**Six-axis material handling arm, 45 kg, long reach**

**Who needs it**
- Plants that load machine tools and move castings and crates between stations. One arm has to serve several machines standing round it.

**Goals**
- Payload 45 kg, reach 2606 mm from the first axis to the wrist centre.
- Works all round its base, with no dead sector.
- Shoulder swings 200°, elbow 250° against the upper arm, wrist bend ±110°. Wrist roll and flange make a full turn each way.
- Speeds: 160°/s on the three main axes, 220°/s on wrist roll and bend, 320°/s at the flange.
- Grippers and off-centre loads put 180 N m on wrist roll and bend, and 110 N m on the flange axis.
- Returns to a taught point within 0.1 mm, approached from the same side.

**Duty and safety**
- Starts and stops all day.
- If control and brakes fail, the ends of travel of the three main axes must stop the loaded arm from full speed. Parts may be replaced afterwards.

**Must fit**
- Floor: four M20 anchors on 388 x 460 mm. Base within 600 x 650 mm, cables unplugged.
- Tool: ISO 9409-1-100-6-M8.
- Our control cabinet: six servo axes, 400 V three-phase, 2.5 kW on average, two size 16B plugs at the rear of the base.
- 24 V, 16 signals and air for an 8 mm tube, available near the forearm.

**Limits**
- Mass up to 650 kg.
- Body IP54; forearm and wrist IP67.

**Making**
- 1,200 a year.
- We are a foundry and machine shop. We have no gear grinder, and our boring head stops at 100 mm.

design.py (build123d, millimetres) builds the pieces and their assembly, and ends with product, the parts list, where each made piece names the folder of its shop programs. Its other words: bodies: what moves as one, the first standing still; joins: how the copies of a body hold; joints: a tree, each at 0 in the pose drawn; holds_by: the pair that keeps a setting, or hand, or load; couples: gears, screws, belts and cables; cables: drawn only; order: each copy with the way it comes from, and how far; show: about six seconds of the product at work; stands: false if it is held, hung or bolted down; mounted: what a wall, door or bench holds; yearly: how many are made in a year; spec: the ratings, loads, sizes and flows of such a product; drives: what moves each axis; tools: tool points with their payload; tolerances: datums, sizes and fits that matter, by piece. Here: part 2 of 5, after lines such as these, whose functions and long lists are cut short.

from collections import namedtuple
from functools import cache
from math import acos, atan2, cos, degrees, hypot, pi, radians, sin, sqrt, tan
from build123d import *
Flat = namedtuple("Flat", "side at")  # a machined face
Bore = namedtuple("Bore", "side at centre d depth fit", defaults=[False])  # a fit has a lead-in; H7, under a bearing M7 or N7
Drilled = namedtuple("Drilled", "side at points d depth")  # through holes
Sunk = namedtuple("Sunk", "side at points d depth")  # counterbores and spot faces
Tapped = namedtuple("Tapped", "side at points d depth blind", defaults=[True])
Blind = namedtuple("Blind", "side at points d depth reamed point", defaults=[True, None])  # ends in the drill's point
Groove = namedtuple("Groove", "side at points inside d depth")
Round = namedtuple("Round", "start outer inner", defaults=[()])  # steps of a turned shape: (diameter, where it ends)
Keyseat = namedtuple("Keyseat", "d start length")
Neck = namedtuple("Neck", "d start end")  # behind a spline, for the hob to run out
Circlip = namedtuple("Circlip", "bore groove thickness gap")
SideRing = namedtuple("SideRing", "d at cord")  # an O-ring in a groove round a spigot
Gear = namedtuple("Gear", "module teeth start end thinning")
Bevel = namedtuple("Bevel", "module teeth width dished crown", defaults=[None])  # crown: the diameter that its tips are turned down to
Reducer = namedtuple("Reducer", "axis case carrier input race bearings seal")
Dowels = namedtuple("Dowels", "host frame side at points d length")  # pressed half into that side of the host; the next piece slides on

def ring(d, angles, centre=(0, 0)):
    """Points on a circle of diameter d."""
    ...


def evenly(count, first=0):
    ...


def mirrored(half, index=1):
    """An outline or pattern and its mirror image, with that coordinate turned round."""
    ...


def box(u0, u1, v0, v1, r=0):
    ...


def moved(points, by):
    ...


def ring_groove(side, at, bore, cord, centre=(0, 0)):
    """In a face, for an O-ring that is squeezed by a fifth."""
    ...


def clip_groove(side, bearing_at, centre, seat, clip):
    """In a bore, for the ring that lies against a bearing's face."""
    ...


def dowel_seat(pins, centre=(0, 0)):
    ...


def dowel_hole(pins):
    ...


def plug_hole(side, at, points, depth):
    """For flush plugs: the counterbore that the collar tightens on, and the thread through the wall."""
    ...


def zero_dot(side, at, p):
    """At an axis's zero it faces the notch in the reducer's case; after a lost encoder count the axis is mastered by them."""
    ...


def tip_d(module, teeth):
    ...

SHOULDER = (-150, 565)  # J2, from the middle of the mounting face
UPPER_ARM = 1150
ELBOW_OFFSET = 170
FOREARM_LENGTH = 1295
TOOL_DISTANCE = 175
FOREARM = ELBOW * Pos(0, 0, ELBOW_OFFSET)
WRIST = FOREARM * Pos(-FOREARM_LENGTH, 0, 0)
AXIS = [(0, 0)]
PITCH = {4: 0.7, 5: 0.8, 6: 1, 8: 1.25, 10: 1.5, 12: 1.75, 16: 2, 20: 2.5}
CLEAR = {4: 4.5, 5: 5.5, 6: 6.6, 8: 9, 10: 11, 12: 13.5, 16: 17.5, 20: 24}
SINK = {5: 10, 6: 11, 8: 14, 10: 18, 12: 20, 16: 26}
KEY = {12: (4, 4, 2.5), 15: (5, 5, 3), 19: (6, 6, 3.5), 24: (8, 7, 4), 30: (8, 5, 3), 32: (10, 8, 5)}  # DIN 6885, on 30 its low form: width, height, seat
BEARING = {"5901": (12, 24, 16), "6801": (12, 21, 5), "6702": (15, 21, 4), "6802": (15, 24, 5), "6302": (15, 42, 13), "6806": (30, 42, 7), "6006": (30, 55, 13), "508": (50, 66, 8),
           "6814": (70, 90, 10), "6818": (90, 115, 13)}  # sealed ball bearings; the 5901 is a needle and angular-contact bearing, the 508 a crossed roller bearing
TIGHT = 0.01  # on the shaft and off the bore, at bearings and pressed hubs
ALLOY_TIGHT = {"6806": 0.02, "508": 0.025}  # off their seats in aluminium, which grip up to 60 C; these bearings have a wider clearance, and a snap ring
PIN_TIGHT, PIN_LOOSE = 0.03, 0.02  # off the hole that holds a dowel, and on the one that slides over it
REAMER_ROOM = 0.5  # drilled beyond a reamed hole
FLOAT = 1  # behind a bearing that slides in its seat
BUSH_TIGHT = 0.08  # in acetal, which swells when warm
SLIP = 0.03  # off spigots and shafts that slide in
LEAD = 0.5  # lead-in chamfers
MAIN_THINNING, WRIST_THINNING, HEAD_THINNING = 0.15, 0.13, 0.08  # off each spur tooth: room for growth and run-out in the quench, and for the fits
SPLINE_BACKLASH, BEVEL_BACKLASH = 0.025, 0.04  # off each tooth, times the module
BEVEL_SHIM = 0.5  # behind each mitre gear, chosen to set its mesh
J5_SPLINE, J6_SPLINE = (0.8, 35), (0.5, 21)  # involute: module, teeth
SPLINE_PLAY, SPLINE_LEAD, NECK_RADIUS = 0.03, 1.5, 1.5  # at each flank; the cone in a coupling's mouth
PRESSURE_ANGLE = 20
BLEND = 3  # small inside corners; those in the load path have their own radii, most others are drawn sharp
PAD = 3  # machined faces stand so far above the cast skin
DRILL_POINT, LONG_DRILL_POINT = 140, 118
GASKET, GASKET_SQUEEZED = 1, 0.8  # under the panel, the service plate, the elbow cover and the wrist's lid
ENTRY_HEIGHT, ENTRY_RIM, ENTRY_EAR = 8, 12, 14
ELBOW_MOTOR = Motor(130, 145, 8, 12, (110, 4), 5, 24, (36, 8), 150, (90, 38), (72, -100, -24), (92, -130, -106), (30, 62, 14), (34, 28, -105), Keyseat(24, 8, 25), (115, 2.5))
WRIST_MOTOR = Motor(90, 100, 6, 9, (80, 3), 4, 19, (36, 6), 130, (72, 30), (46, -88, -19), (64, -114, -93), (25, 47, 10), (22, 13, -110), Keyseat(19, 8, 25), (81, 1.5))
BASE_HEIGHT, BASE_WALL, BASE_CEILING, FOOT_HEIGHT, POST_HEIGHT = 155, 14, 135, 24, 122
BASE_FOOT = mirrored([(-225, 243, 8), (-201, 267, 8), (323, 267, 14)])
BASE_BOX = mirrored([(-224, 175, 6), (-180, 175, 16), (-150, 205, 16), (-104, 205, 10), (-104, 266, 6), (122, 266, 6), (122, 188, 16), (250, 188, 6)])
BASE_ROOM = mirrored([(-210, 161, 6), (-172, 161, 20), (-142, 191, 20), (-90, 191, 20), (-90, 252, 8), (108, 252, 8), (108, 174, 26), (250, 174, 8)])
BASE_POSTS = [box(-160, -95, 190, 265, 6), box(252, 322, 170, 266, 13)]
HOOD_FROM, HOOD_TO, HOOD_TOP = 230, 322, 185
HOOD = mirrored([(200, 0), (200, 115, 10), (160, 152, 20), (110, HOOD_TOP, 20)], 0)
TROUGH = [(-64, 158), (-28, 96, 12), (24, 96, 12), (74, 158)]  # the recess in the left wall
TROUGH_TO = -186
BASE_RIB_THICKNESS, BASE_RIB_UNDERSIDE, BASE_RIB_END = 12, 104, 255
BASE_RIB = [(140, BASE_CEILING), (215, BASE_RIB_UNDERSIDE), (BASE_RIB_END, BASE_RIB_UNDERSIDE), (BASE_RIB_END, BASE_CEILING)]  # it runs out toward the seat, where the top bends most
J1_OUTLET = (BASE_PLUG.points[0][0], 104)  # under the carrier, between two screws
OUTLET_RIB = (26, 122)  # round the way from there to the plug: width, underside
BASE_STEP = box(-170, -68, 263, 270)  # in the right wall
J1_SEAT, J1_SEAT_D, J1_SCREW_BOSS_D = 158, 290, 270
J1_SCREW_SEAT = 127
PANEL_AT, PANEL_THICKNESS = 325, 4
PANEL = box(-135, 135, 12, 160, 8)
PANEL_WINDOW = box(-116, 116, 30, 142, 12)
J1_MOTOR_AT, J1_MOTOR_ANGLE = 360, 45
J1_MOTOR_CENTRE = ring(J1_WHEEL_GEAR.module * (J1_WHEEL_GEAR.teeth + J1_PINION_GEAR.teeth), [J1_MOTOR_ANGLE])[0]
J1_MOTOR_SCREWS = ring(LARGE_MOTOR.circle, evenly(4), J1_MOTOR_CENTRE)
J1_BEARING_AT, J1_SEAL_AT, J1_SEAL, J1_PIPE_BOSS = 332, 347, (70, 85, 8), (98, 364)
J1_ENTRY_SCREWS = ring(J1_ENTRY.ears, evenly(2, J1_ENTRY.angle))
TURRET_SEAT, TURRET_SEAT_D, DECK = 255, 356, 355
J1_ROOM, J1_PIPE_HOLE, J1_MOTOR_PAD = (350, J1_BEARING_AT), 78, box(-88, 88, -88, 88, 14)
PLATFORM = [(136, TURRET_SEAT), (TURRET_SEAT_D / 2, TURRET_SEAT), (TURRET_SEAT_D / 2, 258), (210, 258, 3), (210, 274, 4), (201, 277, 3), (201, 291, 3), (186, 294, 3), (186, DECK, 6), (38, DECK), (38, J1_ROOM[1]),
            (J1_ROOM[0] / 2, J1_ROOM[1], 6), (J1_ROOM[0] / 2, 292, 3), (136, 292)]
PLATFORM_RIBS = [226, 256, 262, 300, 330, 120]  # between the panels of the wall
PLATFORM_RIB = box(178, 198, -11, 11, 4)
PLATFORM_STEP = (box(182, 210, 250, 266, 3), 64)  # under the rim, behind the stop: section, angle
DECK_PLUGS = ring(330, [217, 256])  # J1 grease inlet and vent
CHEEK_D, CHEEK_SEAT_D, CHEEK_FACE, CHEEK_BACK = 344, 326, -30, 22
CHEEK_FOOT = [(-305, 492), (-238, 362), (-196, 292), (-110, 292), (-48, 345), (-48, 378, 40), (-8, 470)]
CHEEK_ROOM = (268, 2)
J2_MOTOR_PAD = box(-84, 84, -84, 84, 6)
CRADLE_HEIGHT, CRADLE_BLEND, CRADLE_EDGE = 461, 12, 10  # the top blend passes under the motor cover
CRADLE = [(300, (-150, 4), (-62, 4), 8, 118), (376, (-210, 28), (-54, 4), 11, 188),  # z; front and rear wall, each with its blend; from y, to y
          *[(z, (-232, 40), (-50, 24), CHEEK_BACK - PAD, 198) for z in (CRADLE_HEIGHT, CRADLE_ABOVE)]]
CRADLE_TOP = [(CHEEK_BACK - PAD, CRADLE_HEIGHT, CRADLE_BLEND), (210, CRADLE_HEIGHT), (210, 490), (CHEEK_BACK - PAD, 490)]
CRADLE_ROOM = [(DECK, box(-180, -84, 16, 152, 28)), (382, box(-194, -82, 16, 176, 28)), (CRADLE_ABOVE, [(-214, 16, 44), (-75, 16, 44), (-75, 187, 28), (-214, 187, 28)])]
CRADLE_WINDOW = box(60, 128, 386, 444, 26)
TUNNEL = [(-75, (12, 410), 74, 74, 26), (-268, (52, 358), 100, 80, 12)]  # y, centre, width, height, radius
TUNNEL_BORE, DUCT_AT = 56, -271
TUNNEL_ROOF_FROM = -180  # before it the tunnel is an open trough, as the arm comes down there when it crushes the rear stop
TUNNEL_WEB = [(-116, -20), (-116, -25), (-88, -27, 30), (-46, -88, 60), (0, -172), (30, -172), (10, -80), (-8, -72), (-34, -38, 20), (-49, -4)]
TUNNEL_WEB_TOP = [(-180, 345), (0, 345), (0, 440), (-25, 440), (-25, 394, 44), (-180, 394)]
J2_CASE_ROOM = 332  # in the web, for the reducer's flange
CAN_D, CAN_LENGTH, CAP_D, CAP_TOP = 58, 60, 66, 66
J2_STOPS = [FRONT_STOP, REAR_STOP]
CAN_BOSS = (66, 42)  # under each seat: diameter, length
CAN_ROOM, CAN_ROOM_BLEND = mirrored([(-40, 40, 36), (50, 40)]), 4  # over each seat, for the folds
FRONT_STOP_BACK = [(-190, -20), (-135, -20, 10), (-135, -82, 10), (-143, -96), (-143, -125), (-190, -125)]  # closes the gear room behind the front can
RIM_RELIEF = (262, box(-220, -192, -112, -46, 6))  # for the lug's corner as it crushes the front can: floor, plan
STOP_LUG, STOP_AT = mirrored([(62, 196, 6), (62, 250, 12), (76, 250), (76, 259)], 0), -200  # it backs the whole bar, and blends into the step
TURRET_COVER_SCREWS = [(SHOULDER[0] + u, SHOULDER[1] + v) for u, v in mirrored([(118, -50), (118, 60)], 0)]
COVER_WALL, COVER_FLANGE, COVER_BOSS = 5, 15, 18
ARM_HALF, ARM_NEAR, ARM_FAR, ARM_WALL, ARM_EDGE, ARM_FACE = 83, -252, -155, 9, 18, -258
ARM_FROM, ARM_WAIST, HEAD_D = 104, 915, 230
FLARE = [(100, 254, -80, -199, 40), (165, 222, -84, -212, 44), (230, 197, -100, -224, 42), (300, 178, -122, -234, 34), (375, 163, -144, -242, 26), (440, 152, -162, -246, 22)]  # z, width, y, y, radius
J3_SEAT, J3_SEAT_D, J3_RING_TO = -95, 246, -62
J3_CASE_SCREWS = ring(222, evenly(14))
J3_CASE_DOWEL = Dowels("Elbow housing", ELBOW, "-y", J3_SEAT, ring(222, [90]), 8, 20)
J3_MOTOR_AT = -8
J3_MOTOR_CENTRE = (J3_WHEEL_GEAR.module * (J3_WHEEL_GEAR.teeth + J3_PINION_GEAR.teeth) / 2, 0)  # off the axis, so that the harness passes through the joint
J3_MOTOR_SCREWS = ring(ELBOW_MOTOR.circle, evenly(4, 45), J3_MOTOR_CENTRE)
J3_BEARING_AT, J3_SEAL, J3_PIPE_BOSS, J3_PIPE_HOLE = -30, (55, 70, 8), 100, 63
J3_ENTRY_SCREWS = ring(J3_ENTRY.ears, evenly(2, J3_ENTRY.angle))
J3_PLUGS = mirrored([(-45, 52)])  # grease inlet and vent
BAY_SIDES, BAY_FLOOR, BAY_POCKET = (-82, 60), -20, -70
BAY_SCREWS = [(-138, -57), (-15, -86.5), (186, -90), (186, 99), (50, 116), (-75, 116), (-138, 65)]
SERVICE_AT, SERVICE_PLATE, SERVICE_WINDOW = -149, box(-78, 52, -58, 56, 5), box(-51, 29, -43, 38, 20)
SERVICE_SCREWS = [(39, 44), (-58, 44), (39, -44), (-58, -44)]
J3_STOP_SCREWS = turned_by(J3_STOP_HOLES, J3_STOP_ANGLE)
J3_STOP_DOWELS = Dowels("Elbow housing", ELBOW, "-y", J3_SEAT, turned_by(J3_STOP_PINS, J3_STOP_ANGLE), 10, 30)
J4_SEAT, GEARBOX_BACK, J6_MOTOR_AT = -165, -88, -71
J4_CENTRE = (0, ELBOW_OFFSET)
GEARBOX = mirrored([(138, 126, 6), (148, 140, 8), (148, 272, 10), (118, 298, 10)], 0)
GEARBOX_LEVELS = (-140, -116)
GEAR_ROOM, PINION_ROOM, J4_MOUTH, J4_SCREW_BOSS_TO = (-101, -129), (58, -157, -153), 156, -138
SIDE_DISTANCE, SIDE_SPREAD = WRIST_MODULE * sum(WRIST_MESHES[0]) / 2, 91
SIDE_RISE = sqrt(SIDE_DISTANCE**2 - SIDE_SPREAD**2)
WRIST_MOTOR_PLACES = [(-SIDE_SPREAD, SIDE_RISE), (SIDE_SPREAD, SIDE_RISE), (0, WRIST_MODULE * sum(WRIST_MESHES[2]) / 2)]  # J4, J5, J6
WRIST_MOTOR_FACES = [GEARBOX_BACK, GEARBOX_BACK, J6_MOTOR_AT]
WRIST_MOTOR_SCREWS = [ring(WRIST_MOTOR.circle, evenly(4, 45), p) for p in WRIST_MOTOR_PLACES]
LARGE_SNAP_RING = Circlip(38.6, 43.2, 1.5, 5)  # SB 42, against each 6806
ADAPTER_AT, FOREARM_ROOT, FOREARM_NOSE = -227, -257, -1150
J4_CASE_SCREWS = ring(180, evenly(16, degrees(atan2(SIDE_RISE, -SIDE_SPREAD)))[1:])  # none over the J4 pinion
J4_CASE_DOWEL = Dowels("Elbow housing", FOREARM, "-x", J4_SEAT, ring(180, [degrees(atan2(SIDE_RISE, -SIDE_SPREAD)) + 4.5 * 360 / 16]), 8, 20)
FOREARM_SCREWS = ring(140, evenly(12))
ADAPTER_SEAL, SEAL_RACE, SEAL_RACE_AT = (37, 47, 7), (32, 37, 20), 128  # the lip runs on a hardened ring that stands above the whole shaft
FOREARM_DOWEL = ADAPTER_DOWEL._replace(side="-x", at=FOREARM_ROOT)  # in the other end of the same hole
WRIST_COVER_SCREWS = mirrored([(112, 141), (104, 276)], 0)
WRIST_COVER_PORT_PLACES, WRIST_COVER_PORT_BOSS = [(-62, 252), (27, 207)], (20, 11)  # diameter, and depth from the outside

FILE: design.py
WRIST_COVER_PORTS = [cut for side, sign in (("+y", 1), ("-y", -1)) for cut in plug_hole(side, sign * GEARBOX[1][0], WRIST_COVER_PORT_PLACES, WRIST_COVER_PORT_BOSS[1])]  # plugged, for the user's hose brackets
GEARBOX_PLUGS = mirrored([(22, 155)], 0)  # grease outlets
GEARBOX_INLET = Tapped("-y", -131, [(-148, ELBOW_OFFSET + SIDE_RISE)], 8, 14, False)  # for grease, over the J4 pinion
GEARBOX_VENT = plug_hole("-x", GEARBOX_LEVELS[0], [(-62, 276)], GEAR_ROOM[1] - GEARBOX_LEVELS[0])  # opened while it is greased


def at_j4(points):
    return [(u, v + ELBOW_OFFSET) for u, v in points]


ELBOW_CUTS = [
    Flat("-y", J3_SEAT),
    Bore("-y", J3_SEAT, (0, 0), 200, 26, True),
    Bore("-y", J3_BEARING_AT, (0, 0), BEARING["6814"][1], BEARING["6814"][2] + FLOAT, True),
    Bore("-y", J3_BEARING_AT + BEARING["6814"][2] + FLOAT, (0, 0), 83, 1),
    Tapped("-y", J3_SEAT, J3_CASE_SCREWS, 10, 23),
    Tapped("-y", J3_SEAT, J3_STOP_SCREWS, 12, 28),
    dowel_seat(J3_CASE_DOWEL),
    dowel_seat(J3_STOP_DOWELS),
    GEARBOX_INLET,
    *GEARBOX_VENT,
    Flat("+y", BAY_SIDES[1]),
    Flat("+y", J3_MOTOR_AT),
    Bore("+y", J3_MOTOR_AT, J3_MOTOR_CENTRE, ELBOW_MOTOR.spigot[0], 5, True),
    Bore("+y", J3_MOTOR_AT - 5, J3_MOTOR_CENTRE, 56, 18),
    Bore("+y", J3_MOTOR_AT, (0, 0), J3_SEAL[1], J3_SEAL[2], True),
    Tapped("+y", J3_MOTOR_AT, J3_MOTOR_SCREWS, 8, 22, False),
    Tapped("+y", J3_MOTOR_AT, J3_ENTRY_SCREWS, 5, 10),
    Tapped("+y", BAY_FLOOR, J3_PLUGS, 8, BAY_FLOOR - J3_BEARING_AT, False),
    Tapped("+y", BAY_SIDES[1], BAY_SCREWS, 6, 13),
    Flat("-x", J4_SEAT),
    Flat("-x", SERVICE_AT),
    Bore("-x", J4_SEAT, J4_CENTRE, 160, 9, True),
    Tapped("-x", J4_SEAT, at_j4(J4_CASE_SCREWS), 8, 19),
    dowel_seat(J4_CASE_DOWEL, J4_CENTRE),
    Tapped("-x", SERVICE_AT, SERVICE_SCREWS, 6, 13, False),
    Sunk("-x", GEARBOX_LEVELS[0], WRIST_COVER_SCREWS, SINK[6], 12),
    Drilled("+x", GEARBOX_BACK, WRIST_COVER_SCREWS, CLEAR[6], 41),
    Tapped("+x", GEARBOX_BACK - PAD, GEARBOX_PLUGS, 8, 10, False),
    Flat("+x", J6_MOTOR_AT),
    Flat("+x", GEARBOX_BACK),
    *[Bore("+x", x, p, WRIST_MOTOR.spigot[0], 4, True) for x, p in zip(WRIST_MOTOR_FACES, at_j4(WRIST_MOTOR_PLACES))],
    *[Bore("+x", x - 4, p, PINION_ROOM[0], x - 3 - GEAR_ROOM[0]) for x, p in zip(WRIST_MOTOR_FACES, at_j4(WRIST_MOTOR_PLACES))],
    *[Tapped("+x", GEARBOX_BACK, [p for p in at_j4(WRIST_MOTOR_SCREWS[0] + WRIST_MOTOR_SCREWS[1]) if (abs(p[0]) > SIDE_SPREAD) == blind], 6, 13 if blind else 18, blind) for blind in (False, True)],
    Tapped("+x", J6_MOTOR_AT, at_j4(WRIST_MOTOR_SCREWS[2]), 6, 14),
]
WRIST_COVER_CUTS = [Flat("-x", GEARBOX_BACK), Tapped("-x", GEARBOX_BACK, WRIST_COVER_SCREWS, 6, 13), *WRIST_COVER_PORTS]
FOREARM_SKIN = [(78, -257), (78, -287), (61.5, -287, 1.2), (61, -985, 200), (54, -1090, 200), (53, -1130), (62, -1130), (62, -1150)]  # both flanges are turned under the screws' heads
NOSE_RELIEF = Neck(90, FOREARM_SKIN[-2][1], -1126.5)  # through the ribs, for the tool that faces the wrist's screw seat
FOREARM_ROOM = [(24, -1150), (24, -1134), (34, -1124, 8), (34, -1104, 6), (18.5, -1094), (18.5, -1075), (39.5, -1055, 20), (53, -960, 100), (53, -282, 8), (39, -270), (39, -257)]
NOSE_BEARING_AT = -1080  # in a web; it holds the drive shafts on the axis while the wrist is pushed on
NOSE_CLIP_GROOVE = clip_groove("-x", NOSE_BEARING_AT - BEARING["6806"][2], (0, 0), BEARING["6806"][1], LARGE_SNAP_RING)
FOREARM_FLUTE = [(45.5, -1130), (45.5, -1085, 120), (64, -985), (70, -985), (70, -1130)]  # room for the heads of the wrist's screws
FLUTE_SPAN, FLUTE_ANGLES = 58, evenly(4, 45)
FOREARM_PADS, FOREARM_PAD = (-520, -884), (box(-14, 14, -32, 32, 6), 72)
FOREARM_PAD_HOLES = mirrored([(x, 20) for x in FOREARM_PADS])
WRIST_SCREWS = ring(106, [flute + a for flute in FLUTE_ANGLES for a in (-17, 0, 17)])
WRIST_DOWEL = Dowels("Wrist body", FOREARM, "+x", FOREARM_NOSE, ring(106, [90]), 8, 20)
FOREARM_CUTS = [
    Flat("+x", FOREARM_ROOT),
    Bore("+x", FOREARM_ROOT, (0, 0), 84, 7, True),
    Drilled("+x", FOREARM_ROOT, FOREARM_SCREWS, CLEAR[8], 30),
    Flat("-x", FOREARM_NOSE),
    Bore("-x", FOREARM_NOSE, (0, 0), 55, 8, True),
    Bore("-x", NOSE_BEARING_AT - 16, (0, 0), BEARING["6806"][1] - ALLOY_TIGHT["6806"], 16),
    NOSE_CLIP_GROOVE,
    dowel_hole(FOREARM_DOWEL),
    dowel_hole(WRIST_DOWEL),
    Drilled("-x", FOREARM_NOSE, WRIST_SCREWS, CLEAR[8], 20),
    Tapped("+z", FOREARM_PAD[1], FOREARM_PAD_HOLES, 8, 10),
]
# The J5 wheel is pressed on over the seat of the 6802 and closes it, which gives that bearing its grip.
J5_SHAFT = Round(0, [(30 + TIGHT, 49), (31.8, SEAL_RACE_AT), (SEAL_RACE[0] + 2 * TIGHT, SEAL_RACE_AT + SEAL_RACE[2]), (33, 950), (30 - SLIP, 970), (tip_d(*J5_SPLINE), 997)], [(BEARING["6802"][1], 16.5), (BEARING["6702"][1], 70), (20, 997)])
J5_SHAFT_KEY, J5_SHAFT_NECK = Keyseat(30, 18, 18), Neck(25.8, 966, 977)
SNAP_RING, SNAP_RING_GROOVE = Circlip(21.3, 24.8, 1.2, 3), (10.2, 11.5)  # in its mouth, behind the J6 shaft's bearing
# Two bearings in the J5 shaft, a sleeve apart, keep the J6 wheel square to its pinion: the 6802 locates the shaft, the 6702 floats.
J6_SLEEVE = Round(33.5, [(17.5, 80)], [(15.1, 80)])
J6_SHAFT = Round(0, [(15 + TIGHT, J6_SLEEVE.outer[0][1] + BEARING["6702"][2]), (17, 940), (tip_d(*J6_SPLINE), 982)])
J6_SHAFT_KEY, J6_SHAFT_NECK = Keyseat(15, 1, 14), Neck(9.1, 946, 956)
GUIDE_BUSH, GUIDE_BUSHES_AT = Round(0, [(19.6, 20)], [(17 - BUSH_TIGHT, 20)]), (465, 915)  # they keep the J6 shaft from whirling and its tip on the axis

# ---------------------------------------------------------------- wrist, from its centre
LARGE_BEVEL, SMALL_BEVEL = Bevel(3, 16, 8, True), Bevel(2.5, 14, 7, False)  # straight mitre gears
# The two that go in through a bearing's seat have the heels of their tips turned down, so that the bearing has its full shoulder in the casting.
LARGE_SHOULDER, SMALL_SHOULDER = 50.2, 36.4  # the bores behind the 6006 and the 6302
LARGE_PINION, SMALL_PINION = LARGE_BEVEL._replace(crown=LARGE_SHOULDER - 0.6), SMALL_BEVEL._replace(crown=SMALL_SHOULDER - 0.6)
BEVEL_ADDENDUM, BEVEL_DEDENDUM, BEVEL_ROOT = 0.9, 1.2, 0.09  # times the module
WRIST_BEARINGS_AT, INNER_BEARINGS_AT, CROSS_BEARINGS_AT = (36, 122), (21.5, 169), (27, 43)
BEVEL_SEAL, BEVEL_SEAL_AT = (12, 19, 5), 38  # between the two bevel shafts, behind the 5901
J5_BEVEL_SHAFT = Round(None, [(37, WRIST_BEARINGS_AT[0] - BEVEL_SHIM), (30 + TIGHT, 153), (tip_d(*J5_SPLINE), 174)],
                       [(24 - TIGHT, INNER_BEARINGS_AT[0] + BEARING["5901"][2]), (BEVEL_SEAL[1], BEVEL_SEAL_AT + BEVEL_SEAL[2]), (17, INNER_BEARINGS_AT[1]), (21 - TIGHT, 174)])
J6_BEVEL_SHAFT = Round(None, [(14.5, INNER_BEARINGS_AT[0] - BEVEL_SHIM), (12 + TIGHT, 188), (tip_d(*J6_SPLINE), 206)])
J5_BEVEL_NECK, J6_BEVEL_NECK = J5_SHAFT_NECK._replace(start=148, end=159), J6_SHAFT_NECK._replace(start=183, end=193)
J5_BEVEL, J5_INPUT_KEY = Round(None, [(28, 48.5)], [(15 - TIGHT, 48.5)]), Keyseat(15, 23, 25)
J6_BEVEL, J6_INPUT_KEY = Round(None, [(19, 29), (12 + TIGHT, 51)]), Keyseat(12, 33, 16)  # too small for a bore: its shank is pressed into the reducer
CROSS_BEVEL, CROSS_KEY = Round(None, [(19, CROSS_BEARINGS_AT[0] - BEVEL_SHIM), (15 + TIGHT, 75)]), Keyseat(15, 58, 16)
DRAW_THREAD = Tapped("+z", CROSS_BEVEL.outer[-1][1], AXIS, 5, 10)  # in its soft end: a stud draws the wheel on, and bearings and teeth take no load
SHIMS = {12: 18, 15: 21, 30: 42}  # DIN 988: bore, outside
# Each splined coupling is pressed on its bevel shaft against a bearing. As the wrist is pushed on, J6's spline enters first, then J5's, then the pilot ring.
J5_COUPLING = Round(135, [(37, 197)], [(30 - TIGHT, 157), (27.1, 197)])
J6_COUPLING = Round(174, [(18, 236)], [(12 - TIGHT, 191), (9.9, 236)])
WRIST_SPACER = Round(49, [(54.9, 122)], [(48, 122)])
WRIST_SHIM = (45, 54.9, 0.5)  # chosen to take up the bearings' end play
WRIST_SEAL, WRIST_SEAL_AT = (37, 47, 7), 142  # in the pilot ring; its lip runs on the J5 coupling
WRIST_PILOT = Round(135 + WRIST_SHIM[2], [(55 - SLIP, 153)], [(WRIST_SEAL[1], WRIST_SEAL_AT + WRIST_SEAL[2]), (42, 153)])
PILOT_RINGS = [SideRing(55, at, 1.5) for at in (140, 149.5)]  # one in the wrist body, one in the forearm
WRIST_FLANGE = (124, 125, FOREARM_LENGTH + FOREARM_NOSE)
WRIST_FLANGE_POCKET, WRIST_POCKET_SPAN = box(46.5, 59.5, WRIST_FLANGE[1] - 3, WRIST_FLANGE[1] + 3, 1.5), 50  # round each three of its screws
WRIST_NECK = [(0, 80, 66, 24), (60, 86, 67, 28), (100, 92, 74, 33), (129, 94, 82, 38)]  # x, width, height, radius
WRIST_CHEEKS = [(92, box(-44, 44, -15, 15, 8)), (106, box(-57, 58, -19, 19, 10)), (129, box(-58, 58, -19, 19, 10))]
BEVEL_ROOM = [(0, 14), (20.5, 14), (27.5, 21), (27.5, 29), (0, 29)]
WRIST_HUB, J5_FLANGE, J5_RIM = (80, -46), (144, 34, 57), (128, 28)
J5_POCKET, J5_POCKETS = box(WRIST_HUB[0] / 2, 58.5, 20, J5_FLANGE[1]), [(91, 72), (180, 93), (269, 72)]  # for the screws' heads: section; middle and span
# Both bearings of the cross shaft sit in this sleeve, in the wrist body; the gear case runs on its end.
SLEEVE_TIGHT = 0.05  # in aluminium, which swells when warm
CROSS_SLEEVE = Round(CROSS_BEARINGS_AT[0], [(53.8, 30), (50 + SLEEVE_TIGHT, 46), (50 - TIGHT, 61)], [(42 - TIGHT, 56), (36, 61)])
CROSS_SEAL = (50, 58, 4)
WRIST_PLUGS = [cut for side, sign in (("+z", 1), ("-z", -1)) for cut in plug_hole(side, sign * WRIST_HUB[0] / 2, AXIS, 14)]  # grease inlet and outlet
J5_CARRIER_SCREWS = ring(100, [s * a for s in (1, -1) for a in (64, 82, 100, 118, 142, 160)])
J5_CASE_SCREWS = ring(160, evenly(14, 180 / 14))
J5_LID, J5_LID_SCREWS = (140, 5), ring(125, evenly(6))
J5_RING = (180, 62, 88)
J5_CARRIER_DOWEL = Dowels("Wrist body", WRIST, "+y", J5_FLANGE[2], ring(100, [0]), 8, 20)
J5_CASE_DOWEL = Dowels("Wrist head", WRIST, "+y", J5_RING[2], ring(160, [180]), 6, 16)
J5_REDUCER = Reducer(
    "y",
    Round(60, [(140 - SLIP, J5_RING[2]), (176, 98), (140, 104)], [(118.1, 97.5), (24.1, 104)]),
    Round(53, [(70 - SLIP, J5_FLANGE[2]), (118, 97)], [(24.1, 69.9), (32.1, 78.1), (24.1, 97)]),
    Round(22, [(15 + TIGHT, J5_BEVEL.outer[0][1] + BEVEL_SHIM), (24, 70), (32, 78), (24, 103)]),
    (118, 7), (74, 85), (140, 70))
J5_RATIO = 36
WRIST_BODY_CUTS = [
    Flat("+y", J5_FLANGE[2]),
    Bore("+y", J5_FLANGE[2], (0, 0), 70, 5, True),
    Bore("+y", J5_FLANGE[2] - 5, (0, 0), 54, J5_FLANGE[2] - 5 + CROSS_SLEEVE.outer[0][1]),
    Bore("+y", -CROSS_SLEEVE.outer[0][1], (0, 0), 50, 17),
    Drilled("+y", J5_FLANGE[2], J5_CARRIER_SCREWS, CLEAR[8], 23),
    dowel_seat(J5_CARRIER_DOWEL),
    Sunk("-y", J5_FLANGE[1], J5_CARRIER_SCREWS, SINK[8], 2),
    Flat("+x", WRIST_FLANGE[2]),
    Bore("+x", WRIST_FLANGE[2], (0, 0), BEARING["6006"][1] - TIGHT, WRIST_FLANGE[2] - WRIST_BEARINGS_AT[0], True),
    Bore("+x", WRIST_BEARINGS_AT[0], (0, 0), LARGE_SHOULDER, 8),
    Tapped("+x", WRIST_FLANGE[2], WRIST_SCREWS, 8, 20, False),
    dowel_seat(WRIST_DOWEL._replace(at=WRIST_FLANGE[2])),
    zero_dot("+z", J5_FLANGE[0] / 2, (0, 52)),
    *WRIST_PLUGS,
]
HEAD_PLATE, J6_SEAT = (box(-64, 64, -64, 64, 16), -98), -113
HEAD_WEB = [(-110, -52), (-30, -84), (-30, 84), (-110, 52)]
# The plate thickens into the web; the flanks clear the wrist body's neck at both ends of J5's range.
HEAD_BRIDGE = [(-12, mirrored([(-110, 28), (-99, 30, 2), (-96, 8)])), (40, mirrored([(-110, 52), (-91, 62, 6), (-62, 14)]))]
HEAD_BRIDGE_ROOM = J5_FLANGE[0] + 7
CROSS_GEAR, FRONT_GEAR = Gear(1.5, 58, 9, 19, HEAD_THINNING), Gear(1.5, 42, 9, 19, HEAD_THINNING)
CROSS_WHEEL = Round(0, [(23, 1), (28, CROSS_GEAR.start), (90, 19)], [(15 - TIGHT, 19)])
FRONT_WHEEL = Round(0, [(23, 1), (28, FRONT_GEAR.start), (66, 19)], [(15 - TIGHT, 19)])
PULLER_HOLES = Tapped("+z", CROSS_GEAR.end, ring(40, (90, 270)), 6, CROSS_GEAR.end - CROSS_GEAR.start, False)  # in both wheels, plugged while they are carburised
BEARING_SPACER = (15.1, 21, 3)  # between the two bearings of the cross shaft and of the front shaft
FRONT_AXIS = (-CROSS_GEAR.module * (CROSS_GEAR.teeth + FRONT_GEAR.teeth) / 2, 0)
HEAD_LID = mirrored([(62, 10, 6), (40, 51, 6), (-101, 51, 6), (-123, 10, 6)])
HEAD_LID_SCREWS = [*mirrored([(33, 43), (-32, 43), (-91, 43)]), (54, 0), (-116, 0)]
HEAD_BOX, HEAD_LID_THICKNESS = (-76, -49), 5
HEAD_LID_AT = HEAD_BOX[0] - GASKET_SQUEEZED
HEAD_NOSE = (52, 26)
HEAD_PLUG_BOSS = (16, 32, (-88, 0))
HEAD_PLUGS = [cut for side, sign in (("+z", 1), ("-z", -1)) for cut in plug_hole(side, sign * HEAD_PLUG_BOSS[1], [HEAD_PLUG_BOSS[2]], 14)]  # grease for the J6 reducer and its bevels

# The gear case goes on after the J5 carrier screws are tight. It lies between two ears of the plate, and is centred by the front shaft's bearing and the cross sleeve.
CASE_SEAT, CASE_SEAT_TO, CASE_NOTCH = mirrored([(-100, 38), (-71, 38, 7), (-66, 20)]), -26, 40  # on the head
CASE_RELIEF = (-66, mirrored([(J6_SEAT + 1, 38, 3), (-97, 38, 3), (-97, 60), (-130, 60)]))  # for the ears and the J6 reducer
CASE_ROOMS, CASE_FLOOR = [(93, (0, 0)), (68, FRONT_AXIS)], -64  # round the two wheels
# The head is carried on both sides: by the J5 reducer's main bearings, and by a crossed roller bearing in the gear case.
CASE_BEARING_AT, CASE_SNAP_RING = -CROSS_SLEEVE.outer[-1][1], Circlip(62.6, 67.2, 1.5, 6)
CASE_SCREWS, CASE_SCREW_SEAT = ring(62, [95, 135, 225, 265], FRONT_AXIS), -53.5
CASE_GROOVE = ring_groove("+y", HEAD_BOX[1], 46, 1.5, FRONT_AXIS)
CASE_PLUGS = [cut for side, sign in (("+z", 1), ("-z", -1)) for cut in plug_hole(side, sign * HEAD_LID[1][1], [(-66, -68.5)], 20)]  # grease for the two wheels
CIRCLIP = Circlip(36.3, 44.5, 1.75, 9)  # DIN 472 for 42
CIRCLIP_GROOVE = clip_groove("-y", -CROSS_BEARINGS_AT[1] - BEARING["6302"][2], FRONT_AXIS, BEARING["6302"][1], CIRCLIP)
CASE_CLIP_GROOVE = clip_groove("-y", CASE_BEARING_AT, (0, 0), BEARING["508"][1], CASE_SNAP_RING)
CASE_CUTS = [
    Flat("+y", HEAD_BOX[1]),
    CASE_GROOVE,
    Flat("-y", HEAD_BOX[0]),
    *[Bore("-y", HEAD_BOX[0], centre, d, CASE_FLOOR - HEAD_BOX[0]) for d, centre in CASE_ROOMS],
    Bore("-y", CASE_FLOOR, (0, 0), BEARING["508"][1] - ALLOY_TIGHT["508"], CASE_BEARING_AT + BEARING["508"][2] - CASE_FLOOR, True),
    Bore("-y", CASE_BEARING_AT + BEARING["508"][2], (0, 0), CROSS_SEAL[1], CROSS_SEAL[2] + 1, True),
    Bore("-y", CASE_FLOOR, FRONT_AXIS, BEARING["6302"][1], HEAD_BOX[1] + 1 - CASE_FLOOR, True),
    CIRCLIP_GROOVE,
    CASE_CLIP_GROOVE,
    Sunk("-y", HEAD_BOX[0], CASE_SCREWS, SINK[6], CASE_SCREW_SEAT - HEAD_BOX[0]),
    Drilled("-y", CASE_SCREW_SEAT, CASE_SCREWS, CLEAR[6], HEAD_BOX[1] - CASE_SCREW_SEAT),
    Tapped("-y", HEAD_BOX[0], HEAD_LID_SCREWS[:-1], 5, 10),
    Tapped("-y", HEAD_BOX[0], HEAD_LID_SCREWS[-1:], 5, CASE_RELIEF[0] - HEAD_BOX[0], False),
    *CASE_PLUGS,
]
J6_CASE_SCREWS = ring(146, evenly(4, 45))
J6_CASE_DOWEL = Dowels("Wrist head", WRIST, "-x", J6_SEAT, [(56, 0)], 8, 20)
J6_INPUT_FACE = FRONT_AXIS[0] - J6_BEVEL.outer[0][1] - BEVEL_SHIM
J6_REDUCER = Reducer(
    "x",
    Round(-158, [(125, J6_SEAT), (84 - SLIP, -105)], [(96.1, -115.5), (24.1, -105)]),
    Round(-164, [(60 - SLIP, -160), (96, -116)], [(0, -141), (24.1, -134.1), (30.1, -127.9), (24.1, -116)]),
    Round(-140, [(24, -134), (30, -128), (24, J6_INPUT_FACE)], [(0, -127.5), (12 - TIGHT, J6_INPUT_FACE)]),
    (96, 6), (-141, -127), (84, -109))
J6_RATIO, J6_FLANGE_AT = 51, -133
HEAD_CUTS = [
    Flat("+y", J5_RING[2]),
    Bore("+y", J5_RING[2], (0, 0), 140, 27, True),
    Tapped("+y", J5_RING[2], [p for p in J5_CASE_SCREWS if p[0] > -70], 6, 26, False),
    Tapped("+y", J5_RING[2], [p for p in J5_CASE_SCREWS if p[0] <= -70], 6, 22),
    dowel_seat(J5_CASE_DOWEL),
    Flat("-y", HEAD_BOX[1]),
    Bore("-y", HEAD_BOX[1], FRONT_AXIS, BEARING["6302"][1] - TIGHT, -CROSS_BEARINGS_AT[0] - HEAD_BOX[1], True),
    Bore("-y", -CROSS_BEARINGS_AT[0], FRONT_AXIS, SMALL_SHOULDER, 47.5),
    Tapped("-y", HEAD_BOX[1], CASE_SCREWS, 6, 17),
    Flat("-x", J6_SEAT),
    Bore("-x", J6_SEAT, (0, 0), 84, 9, True),
    Bore("-x", J6_SEAT + 9, (0, 0), 40, 26),
    Tapped("-x", J6_SEAT, J6_CASE_SCREWS, 10, 18),
    dowel_seat(J6_CASE_DOWEL),
    zero_dot("-y", J5_RING[1], (0, 73.5)),
    *HEAD_PLUGS,
]
# The tool side is ISO 9409-1-100-6-M8: rim 125 h8, recess 63 H7, pin hole 8 H7.
TOOL_FLANGE = Round(0, [(125, 15)], [(60, 4.5), (20, 9), (63, 15)])
TOOL_SCREWS = ring(80, evenly(6, 15))
TOOL_DOWEL = Dowels("Tool flange", WRIST, "+x", 15 - TOOL_DISTANCE, ring(80, [-45]), 6, 16)
TOOL_CUTS = [Sunk("+z", 15, TOOL_SCREWS, SINK[8], 8.5), Drilled("+z", 6.5, TOOL_SCREWS, CLEAR[8], 6.5), Tapped("+z", 15, ring(100, evenly(6)), 8, 15, False), Bore("+z", 15, (0, -50), 8, 15, True),
             *[Bore("+z", 15, (y, -z), TOOL_DOWEL.d - PIN_TIGHT, 15, True) for y, z in TOOL_DOWEL.points], zero_dot("-y", -TOOL_FLANGE.outer[0][0] / 2, (0, 4))]


# ================================================================ features
def unit(side):
    return Vector(*[(-1 if side[0] == "-" else 1) * (a == side[-1]) for a in "xyz"])


def spot(side, at, p=(0, 0)):
    return Vector({"x": (at, p[0], p[1]), "y": (p[0], at, p[1]), "z": (p[0], p[1], at)}[side[-1]])


def on(side, at, p=(0, 0), spin=0):
    """A place on that side, with z pointing out of it."""
    return Location(Plane(spot(side, at, p), (0, 1, 0) if side[-1] == "x" else (1, 0, 0), unit(side))) * Rot(0, 0, spin)


def level(axis, at):
    return {"x": Plane.YZ.offset(at), "y": Plane.XZ.offset(-at), "z": Plane.XY.offset(at)}[axis]


def outline(points):
    """A sketch through the corners, rounded where they carry a radius."""
    corners = []
    for before, here, after in zip([points[-1], *points], points, [*points[1:], points[0]]):
        p, r = Vector(*here[:2]), here[2] if len(here) > 2 else 0
        a, b = (Vector(*before[:2]) - p).normalized(), (Vector(*after[:2]) - p).normalized()
        half = radians(a.get_angle(b)) / 2
        corners.append([p + a * (r / tan(half)), p + (a + b).normalized() * (r / sin(half) - r), p + b * (r / tan(half))] if r else [p])
    with BuildSketch() as sketch:
        with BuildLine():
            for corner, following in zip(corners, [*corners[1:], corners[0]]):
                if len(corner) > 1:
                    ThreePointArc(*corner)
                Line(corner[-1], following[0])
        make_face()
    face = sketch.sketch.face()
    return face if face.normal_at().Z > 0 else -face


def inset(points, by, least=2):
    """The outline, smaller all round, with no radius under least."""
    sense = 1 if sum(p[0] * q[1] - q[0] * p[1] for p, q in zip(points, [*points[1:], points[0]])) > 0 else -1
    out = []
    for before, here, after in zip([points[-1], *points], points, [*points[1:], points[0]]):
        p, r = Vector(*here[:2]), here[2] if len(here) > 2 else 0
        a, b = (p - Vector(*before[:2])).normalized(), (Vector(*after[:2]) - p).normalized()
        q = p + Vector(-a.Y - b.Y, a.X + b.X) * (sense * by / (1 + a.dot(b)))
        out.append((q.X, q.Y, r and max(r - by * (1 if a.cross(b).Z * sense > 0 else -1), least)))
    return out


def disc(d, centre=(0, 0)):
    return Face(Wire.make_circle(d / 2, Plane((*centre, 0))))


def slot(d, a, b):
    """A sketch with round ends about two points."""
    with BuildSketch() as sketch:
        SlotArc(Edge.make_line(a, b), d)
    return sketch.sketch.face()


def edges_at(part, axis, at):
    index = "xyz".index(axis)
    return [e for e in part.edges() if all(abs(tuple(e @ t)[index] - at) < 1e-4 for t in (0, 0.4, 0.8))]


def slab(axis, start, end, shape, edge=0, mode=Mode.ADD, place=Location()):
    """Extrudes an outline along an axis; edge rounds its far end."""
    face = shape if isinstance(shape, Face) else outline(shape)
    with BuildPart() as body:
        extrude(level(axis, start) * face, abs(end - start), dir=unit(axis) * (1 if end > start else -1))
        if edge:
            fillet(edges_at(body.part, axis, end), edge)
    add(place * body.part, mode=mode)


def barrel(axis, start, end, d, centres=AXIS, edge=0, mode=Mode.ADD, place=Location()):
    for centre in centres:
        slab(axis, start, end, disc(d, centre), edge, mode, place)


def blend(axis, sections, edge=0, ruled=True, mode=Mode.ADD):
    """Lofts through (level, outline) pairs; edge rounds the last one."""
    faces = [level(axis, at) * (shape if isinstance(shape, Face) else outline(shape)) for at, shape in sections]
    with BuildPart() as body:
        loft(faces, ruled=ruled)
        if edge:
            fillet(edges_at(body.part, axis, sections[-1][0]), edge)
    add(body.part, mode=mode)


def spun(axis, profile, angle=360, mode=Mode.ADD, place=Location()):
    """Revolves (radius, level) corners about an axis; a part of a turn lies evenly about +z, or about +x if the axis is z."""
    radial = Vector(1, 0, 0) if axis == "z" else Vector(0, 0, 1)
    face = Plane((0, 0, 0), radial, radial.cross(unit(axis))) * outline(profile)
    about = Axis((0, 0, 0), unit(axis))
    with BuildPart() as body:
        revolve(face.rotate(about, -angle / 2 if angle < 360 else 0), about, angle)
    add(place * body.part, mode=mode)


def stairs(start, steps):
    levels = [start, *[end for _, end in steps]]
    return [p for (d, _), a, b in zip(steps, levels, levels[1:]) for p in ((d / 2, a), (d / 2, b))]


def broken(points, lead):
    """The profile with its outside square corners chamfered."""
    out = []
    for before, here, after in zip([points[-1], *points], points, [*points[1:], points[0]]):
        p = Vector(*here)
        a, b = p - Vector(*before), Vector(*after) - p
        size = round(min(lead, 0.3 * a.length, 0.3 * b.length), 1)
        square = abs(a.X * a.Y) + abs(b.X * b.Y) < 1e-9 and a.cross(b).Z > 0 and here[0] > 0 and size > 0
        out += [(q.X, q.Y) for q in ([p - a.normalized() * size, p + b.normalized() * size] if square else [p])]
    return out


def profile(shape, lead=LEAD):
    """The (radius, level) corners of a turned shape: up its outside, down its bore."""
    return broken(stairs(shape.start, shape.outer) + stairs(shape.start, shape.inner or [(0, shape.outer[-1][1])])[::-1], lead)


def tap_drill(d):
    return round(d - PITCH[d] + 0.001, 1)


def drill_d(cut):
    """The drill for a tapped or blind hole."""
    return tap_drill(cut.d) if isinstance(cut, Tapped) else round(cut.d - 0.2 * cut.reamed, 1)


def drill_depth(cut):
    """How deep a blind hole has the drill's full diameter."""
    return cut.depth + (2.5 * PITCH[cut.d] if isinstance(cut, Tapped) else REAMER_ROOM * cut.reamed)


def cutter(cut):
    """What a hole, bore or groove takes away, below z = 0."""
    r, above = cut.d / 2, 1
    if isinstance(cut, Groove):
        with BuildPart() as body:
            spun("z", box(cut.inside / 2, r, -cut.depth, 0))
        return body.part
    if isinstance(cut, Blind) or isinstance(cut, Tapped) and cut.blind:
        core, deep, tip = drill_d(cut) / 2, drill_depth(cut), getattr(cut, "point", None) or DRILL_POINT
        floor = [*[(r, -cut.depth), (core, -cut.depth)] * (core < r), (core, -deep), (0, -deep - core / tan(radians(tip / 2)))]
    else:
        floor = [(r, -cut.depth), (0, -cut.depth)]
    mouth = [(r + LEAD, 0), (r, -LEAD)] if isinstance(cut, Bore) and cut.fit else [(r, above)]
    with BuildPart() as body:
        spun("z", [(0, mouth[0][1]), *mouth, *floor])
    return body.part


def places(cut):
    return [cut.centre] if isinstance(cut, Bore) else cut.points


def machine(cuts):
    """Takes the bores, grooves, counterbores and holes out of the piece."""
    tools = [(cut, cutter(cut)) for cut in cuts if not isinstance(cut, Flat)]
    if tools:
        add([on(cut.side, cut.at, p) * tool for cut, tool in tools for p in places(cut)], mode=Mode.SUBTRACT)


def threads(cuts):
    """The tapped holes of a bought part."""
    return [{"male": False, "d": c.d, "pitch": PITCH[c.d], "from": list(spot(c.side, c.at, p)), "to": list(spot(c.side, c.at, p) - unit(c.side) * c.depth)}
            for c in cuts if isinstance(c, Tapped) for p in c.points]


def key_floor(d):
    return d / 2 - KEY[d][2]


def keyway_top(d):
    return key_floor(d) + KEY[d][1] + 0.3


def key_outline(seat, less=0.0):
    with BuildSketch() as sketch:
        with Locations((0, seat.start + seat.length / 2)):
            SlotOverall(seat.length - less, KEY[seat.d][0] - less, rotation=90)
    return sketch.sketch.face()


def cut_keyseat(seat, place=Location()):
    """In a shaft along z, facing +x."""
    slab("x", key_floor(seat.d), seat.d, key_outline(seat), mode=Mode.SUBTRACT, place=place)


def cut_keyway(d, start, end, place=Location()):
    """In a hub along z, facing +x."""
    slab("z", start, end, box(0, keyway_top(d), -KEY[d][0] / 2, KEY[d][0] / 2), mode=Mode.SUBTRACT, place=place)


def flank(module, teeth, tip, root, backlash, count=5):
    """An involute from its foot to the tip: (radius, half of the tooth's angle)."""
    pitch = module * teeth / 2
    base = pitch * cos(radians(PRESSURE_ANGLE))

    def involute(r):
        return tan(acos(base / r)) - acos(base / r)

    half, foot = (pi / 2 - backlash) * module / 2 / pitch + involute(pitch), max(base, root)
    return [(r, half - involute(r)) for r in [foot + (tip - foot) * (k / (count - 1)) ** 1.5 for k in range(count)]]


def polar(r, a):
    return r * cos(a), r * sin(a)


def cut_teeth(gear):
    """Spur teeth round z, the first on +x."""
    tip, root, step = gear.module * (gear.teeth / 2 + 1), gear.module * (gear.teeth / 2 - 1.25), 2 * pi / gear.teeth
    side = flank(gear.module, gear.teeth, tip + 0.05, root, gear.thinning / gear.module)
    with BuildSketch() as gap:
        with BuildLine():
            ends = [Spline([polar(r, step / 2 + s * (step / 2 - a)) for r, a in side]) for s in (-1, 1)]
            feet = [polar(root, step / 2 + s * (step / 2 - side[0][1])) for s in (-1, 1)]
            Line(*feet)
            Polyline(ends[0] @ 1, polar(tip + 1, step / 2), ends[1] @ 1)
            for foot, end in zip(feet, ends) if side[0][0] > root else ():
                Line(foot, end @ 0)
        make_face()
    with BuildPart() as tool:
        extrude(level("z", gear.start) * gap.sketch, gear.end - gear.start, dir=(0, 0, 1))
    add([Rot(0, 0, a) * tool.part for a in evenly(gear.teeth)], mode=Mode.SUBTRACT)


def spline_behind(spline, shaft, neck):
    """The teeth from a neck to the shaft's end."""
    return Gear(*spline, neck.end - NECK_RADIUS, shaft.outer[-1][1], SPLINE_BACKLASH * spline[0])


def cut_neck(neck, axis="z"):
    spun(axis, box(neck.d / 2, neck.d, neck.start, neck.end, NECK_RADIUS), mode=Mode.SUBTRACT)


def side_groove(seal):
    """The (radius, level) corners of its groove, which squeezes it by a fifth."""
    return box(seal.d / 2 - 0.8 * seal.cord, seal.d / 2 + 1, seal.at - 0.7 * seal.cord, seal.at + 0.7 * seal.cord)


def spline_space(spline, coupling):
    """One flank of a tooth space in a coupling, from inside its bore outward: (radius, angle from the space's middle)."""
    module, teeth = spline
    return flank(module, teeth, module * (teeth / 2 + 1.2), coupling.inner[-1][0] / 2 - 0.01, SPLINE_BACKLASH - 2 * SPLINE_PLAY / module, 3)


def cut_inner_spline(spline, coupling):
    side = spline_space(spline, coupling)
    with BuildSketch() as space:
        with BuildLine():
            ends = [ThreePointArc(*[polar(r, s * a) for r, a in side]) for s in (-1, 1)]
            for t in (0, 1):
                Line(ends[0] @ t, ends[1] @ t)
        make_face()
    with BuildPart() as tool:
        extrude(level("z", coupling.start) * space.sketch, coupling.outer[-1][1] - coupling.start, dir=(0, 0, 1))
    add([Rot(0, 0, a) * tool.part for a in evenly(spline[1])], mode=Mode.SUBTRACT)


def cone_point(bevel, height, toe=False):
    """(radius, level) at that height above the pitch cone, at the heel or the toe; the apex is the origin."""
    distance = bevel.module * bevel.teeth / sqrt(2)
    k = (1 - bevel.width / distance if toe else 1) / sqrt(2)
    return (distance + height) * k, (distance - height) * k


def bevel_profile(bevel, shank):
    tip, hub = BEVEL_ADDENDUM * bevel.module, -BEVEL_DEDENDUM * bevel.module - 1
    back, toe = cone_point(bevel, hub), cone_point(bevel, tip, True)
    dish = [cone_point(bevel, hub, True)] if bevel.dished else []
    front = (dish or [toe])[0][1]
    bore = stairs(front, shank.inner or [(0, shank.outer[-1][1])])
    r, z = cone_point(bevel, tip)
    heel = [(bevel.crown / 2, z * bevel.crown / 2 / r), (bevel.crown / 2, z + r - bevel.crown / 2)] if bevel.crown else [(r, z)]
    return broken([*dish, toe, *heel, back, *stairs(back[1], shank.outer), *bore[::-1]], LEAD)


def bevel_gap(bevel, blunt=0):
    """The corners of a tooth space at the heel, with its middle on +x; blunt breaks the corners of its root."""
    teeth = bevel.teeth * sqrt(2)
    distance = bevel.module * teeth / 2
    root = distance - BEVEL_DEDENDUM * bevel.module
    side = [(r, pi / teeth - a) for r, a in flank(bevel.module, teeth, distance + (BEVEL_ADDENDUM + 0.3) * bevel.module, root, BEVEL_BACKLASH)]
    side = [(root, side[0][1] - blunt / root), *[(root + blunt, side[0][1])] * (blunt > 0), *side]
    return [Vector(r * cos(a) / sqrt(2), s * r * sin(a), (2 * distance - r * cos(a)) / sqrt(2)) for s, run in ((-1, side[::-1]), (1, side)) for r, a in run]


def cut_bevel_teeth(bevel):
    """Straight teeth toward the apex, the first on +x."""
    tool = Solid.make_loft([Wire.make_polygon([p * k for p in bevel_gap(bevel, BEVEL_ROOT * bevel.module)]) for k in (0.5, 1.05)], True)
    add([Rot(0, 0, a) * tool for a in evenly(bevel.teeth, 180 / bevel.teeth)], mode=Mode.SUBTRACT)


# ================================================================ castings: each before and after machining
@cache
def base_casting():
    with BuildPart() as base:
        slab("z", 0, FOOT_HEIGHT, BASE_FOOT, 3)
        slab("z", 0, BASE_HEIGHT, BASE_BOX, 4)
        for post in BASE_POSTS:
            for corners in (post, mirrored(post)[len(post):]):
                slab("z", 0, POST_HEIGHT, corners, 4)
        slab("x", HOOD_TO, HOOD_FROM, HOOD)
        slab("x", HOOD_TO, PANEL_AT, inset(PANEL, -2))
        slab("z", FOOT_HEIGHT, BASE_HEIGHT + 1, BASE_STEP, mode=Mode.SUBTRACT)
        barrel("z", BASE_HEIGHT, J1_SEAT, J1_SEAT_D)
        slab("y", -270, TROUGH_TO, TROUGH, mode=Mode.SUBTRACT)
        with BuildPart(mode=Mode.SUBTRACT):
            slab("z", -1, BASE_CEILING, BASE_ROOM, 5)
            slab("x", HOOD_FROM + BASE_WALL, HOOD_TO - BASE_WALL, inset(HOOD, BASE_WALL)[1:-1] + mirrored([(BASE_WALL - HOOD[0][0], -1)], 0))
            slab("z", PANEL_WINDOW[2][1], HOOD_TOP, box(HOOD_FROM, HOOD_TO, -HOOD[0][0], HOOD[0][0]), mode=Mode.SUBTRACT)
            slab("x", HOOD_FROM, PANEL_AT + 1, PANEL_WINDOW)
            slab("y", -270, TROUGH_TO + BASE_WALL, inset(TROUGH, -BASE_WALL), mode=Mode.SUBTRACT)
            barrel("z", BASE_CEILING, J1_SCREW_SEAT - 2, J1_SCREW_BOSS_D, mode=Mode.SUBTRACT, edge=3)
            slab("z", BASE_CEILING, OUTLET_RIB[1], moved(box(-OUTLET_RIB[0] / 2, OUTLET_RIB[0] / 2, -12, 160), J1_OUTLET), BLEND, Mode.SUBTRACT)
            for angle in evenly(4, 45):
                slab("y", -BASE_RIB_THICKNESS / 2, BASE_RIB_THICKNESS / 2, BASE_RIB, mode=Mode.SUBTRACT, place=Rot(0, 0, angle))
    return base.part


def cradle_outline(front, rear, start, end):
    """A box whose two walls run out into the cheek's back."""
    left, right = front[0] - front[1] - 1, rear[0] + rear[1] + 1
    return [(left, 0), (right, 0), (right, start), (rear[0], start, rear[1]), (rear[0], end, CRADLE_EDGE), (front[0], end, CRADLE_EDGE), (front[0], start, front[1]), (left, start)]


@cache
def turret_casting():
    (mouth, a, *_), (end, b, *_) = TUNNEL
    tunnel = [(y, box(c[0] - w / 2, c[0] + w / 2, c[1] - h / 2, c[1] + h / 2, r)) for y, c, w, h, r in TUNNEL]
    motor_pad = Pos(*J1_MOTOR_CENTRE) * Rot(0, 0, J1_MOTOR_ANGLE)
    with BuildPart() as turret:
        slab("y", CHEEK_BACK - 10, CHEEK_FACE + PAD + 1, CHEEK_FOOT, 4)
        blend("z", [(z, cradle_outline(*sizes)) for z, *sizes in CRADLE])
        slab("x", -300, 0, CRADLE_TOP, mode=Mode.SUBTRACT)
        with BuildPart():
            blend("y", tunnel)
            slab("y", mouth, TUNNEL_ROOF_FROM, box(-100, 100, TUNNEL_WEB_TOP[-1][1], SHOULDER[1]), mode=Mode.SUBTRACT)
        slab("y", end, DUCT_AT, tunnel[1][1])
        with BuildPart():
            slab("x", -130, 40, TUNNEL_WEB_TOP)
            slab("z", J1_ROOM[1], SHOULDER[1], TUNNEL_WEB, mode=Mode.INTERSECT)
            barrel("y", DUCT_AT, CHEEK_FACE + PAD, J2_CASE_ROOM, [SHOULDER], mode=Mode.SUBTRACT)
        slab("z", J1_MOTOR_AT - 34, J1_MOTOR_AT, J1_MOTOR_PAD, place=motor_pad)
        for place in J2_STOPS:
            barrel("z", -CAN_BOSS[1], 0, CAN_BOSS[0], place=place)
        barrel("z", TURRET_SEAT - 5, J1_ROOM[1] + 1, J1_ROOM[0] + 2, mode=Mode.SUBTRACT)
        spun("z", PLATFORM)
        spun("z", *PLATFORM_STEP, place=Rot(0, 0, 180))
        for angle in PLATFORM_RIBS:
            slab("z", 280, DECK - 1, PLATFORM_RIB, 2, place=Rot(0, 0, angle))
        barrel("z", DECK - 5, DECK, 36, DECK_PLUGS)
        barrel("z", J1_MOTOR_AT - 20, J1_PIPE_BOSS[1], J1_PIPE_BOSS[0], edge=3)
        barrel("z", DECK - 5, J1_PIPE_BOSS[1], ENTRY_EAR + 2, J1_ENTRY_SCREWS)
        barrel("z", J1_MOTOR_AT - 20, J1_MOTOR_AT - 32, 30, [p for p in J1_MOTOR_SCREWS if hypot(*p) < 150])
        with BuildPart():
            slab("z", PLATFORM[-1][1], J1_ROOM[1], FRONT_STOP_BACK)
            barrel("z", TURRET_SEAT, DECK, J1_ROOM[0] + 2, mode=Mode.INTERSECT)
        for place in J2_STOPS:
            slab("z", CAP_TOP, 0, CAN_ROOM, CAN_ROOM_BLEND, Mode.SUBTRACT, place)
        slab("z", RIM_RELIEF[0], DECK, RIM_RELIEF[1], mode=Mode.SUBTRACT)
        with BuildPart():
            slab("x", STOP_AT, -160, STOP_LUG)
            spun("z", box(PLATFORM_STEP[0][0][0], PLATFORM_STEP[0][1][0], 0, DECK), mode=Mode.INTERSECT)
        barrel("y", CHEEK_FACE + PAD, CHEEK_BACK - PAD, CHEEK_D, [SHOULDER], 8)
        barrel("y", CHEEK_FACE + PAD, CHEEK_FACE, CHEEK_SEAT_D, [SHOULDER])
        slab("y", CHEEK_BACK - PAD, CHEEK_BACK, moved(J2_MOTOR_PAD, SHOULDER))
        barrel("y", CHEEK_BACK - PAD, CHEEK_BACK, COVER_BOSS, TURRET_COVER_SCREWS)
        barrel("y", CHEEK_FACE, CHEEK_ROOM[1], CHEEK_ROOM[0], [SHOULDER], 6, Mode.SUBTRACT)
        with BuildPart(mode=Mode.SUBTRACT):
            blend("z", CRADLE_ROOM)
            barrel("y", CHEEK_FACE, CHEEK_BACK - PAD, CHEEK_D, [SHOULDER], 8, Mode.SUBTRACT)
        slab("x", -90, -45, CRADLE_WINDOW, mode=Mode.SUBTRACT)
        blend("y", [(mouth + 12, disc(TUNNEL_BORE, (a[0] - 2, a[1] + 3))), (DUCT_AT - 1, disc(TUNNEL_BORE, b))], mode=Mode.SUBTRACT)
        barrel("z", J1_BEARING_AT, J1_PIPE_BOSS[1] + 1, J1_PIPE_HOLE, mode=Mode.SUBTRACT)
    return turret.part


def arm_outline(half, head):
    """The beam and the round head, seen from the side."""
    foot = ring(head, [-24], (0, UPPER_ARM))[0]
    with BuildSketch() as sketch:
        with BuildLine():
            Line((half, ARM_FROM), (half, ARM_WAIST))
            Spline((half, ARM_WAIST), foot, tangents=[(0, 1), (sin(radians(24)), cos(radians(24)))])
            ThreePointArc(foot, (0, UPPER_ARM + head / 2), (-foot[0], foot[1]))
            Spline((-half, ARM_WAIST), (-foot[0], foot[1]), tangents=[(0, 1), (-sin(radians(24)), cos(radians(24)))])
            Polyline((-half, ARM_WAIST), (-half, ARM_FROM), (half, ARM_FROM))
        make_face()
    return sketch.sketch.face()


def beam(wall, mode=Mode.ADD):
    with BuildPart() as body:
        slab("y", ARM_FAR - wall, ARM_NEAR + wall, arm_outline(ARM_HALF - wall, HEAD_D - 2 * wall))
        long = [e for y in (ARM_FAR - wall, ARM_NEAR + wall) for e in edges_at(body.part, "y", y) if e.center().Z > ARM_FROM + 1]
        fillet(long, ARM_EDGE - wall)
    add(body.part, mode=mode)


def flare(wall, mode=Mode.ADD):
    blend("z", [(z, box(wall - w / 2, w / 2 - wall, y1 + wall, y0 - wall, r - wall)) for z, w, y0, y1, r in FLARE], ruled=False, mode=mode)


def head_outline(d, foot):
    """Round the head, with straight flanks down to a level."""
    corner = ring(d, [-24], (0, UPPER_ARM))[0]
    half = corner[0] - (corner[1] - foot) * 0.26
    with BuildSketch() as sketch:
        with BuildLine():
            ThreePointArc(corner, (0, UPPER_ARM + d / 2), (-corner[0], corner[1]))
            Polyline((-corner[0], corner[1]), (-half, foot), (half, foot), corner)
        make_face()
    return sketch.sketch.face()
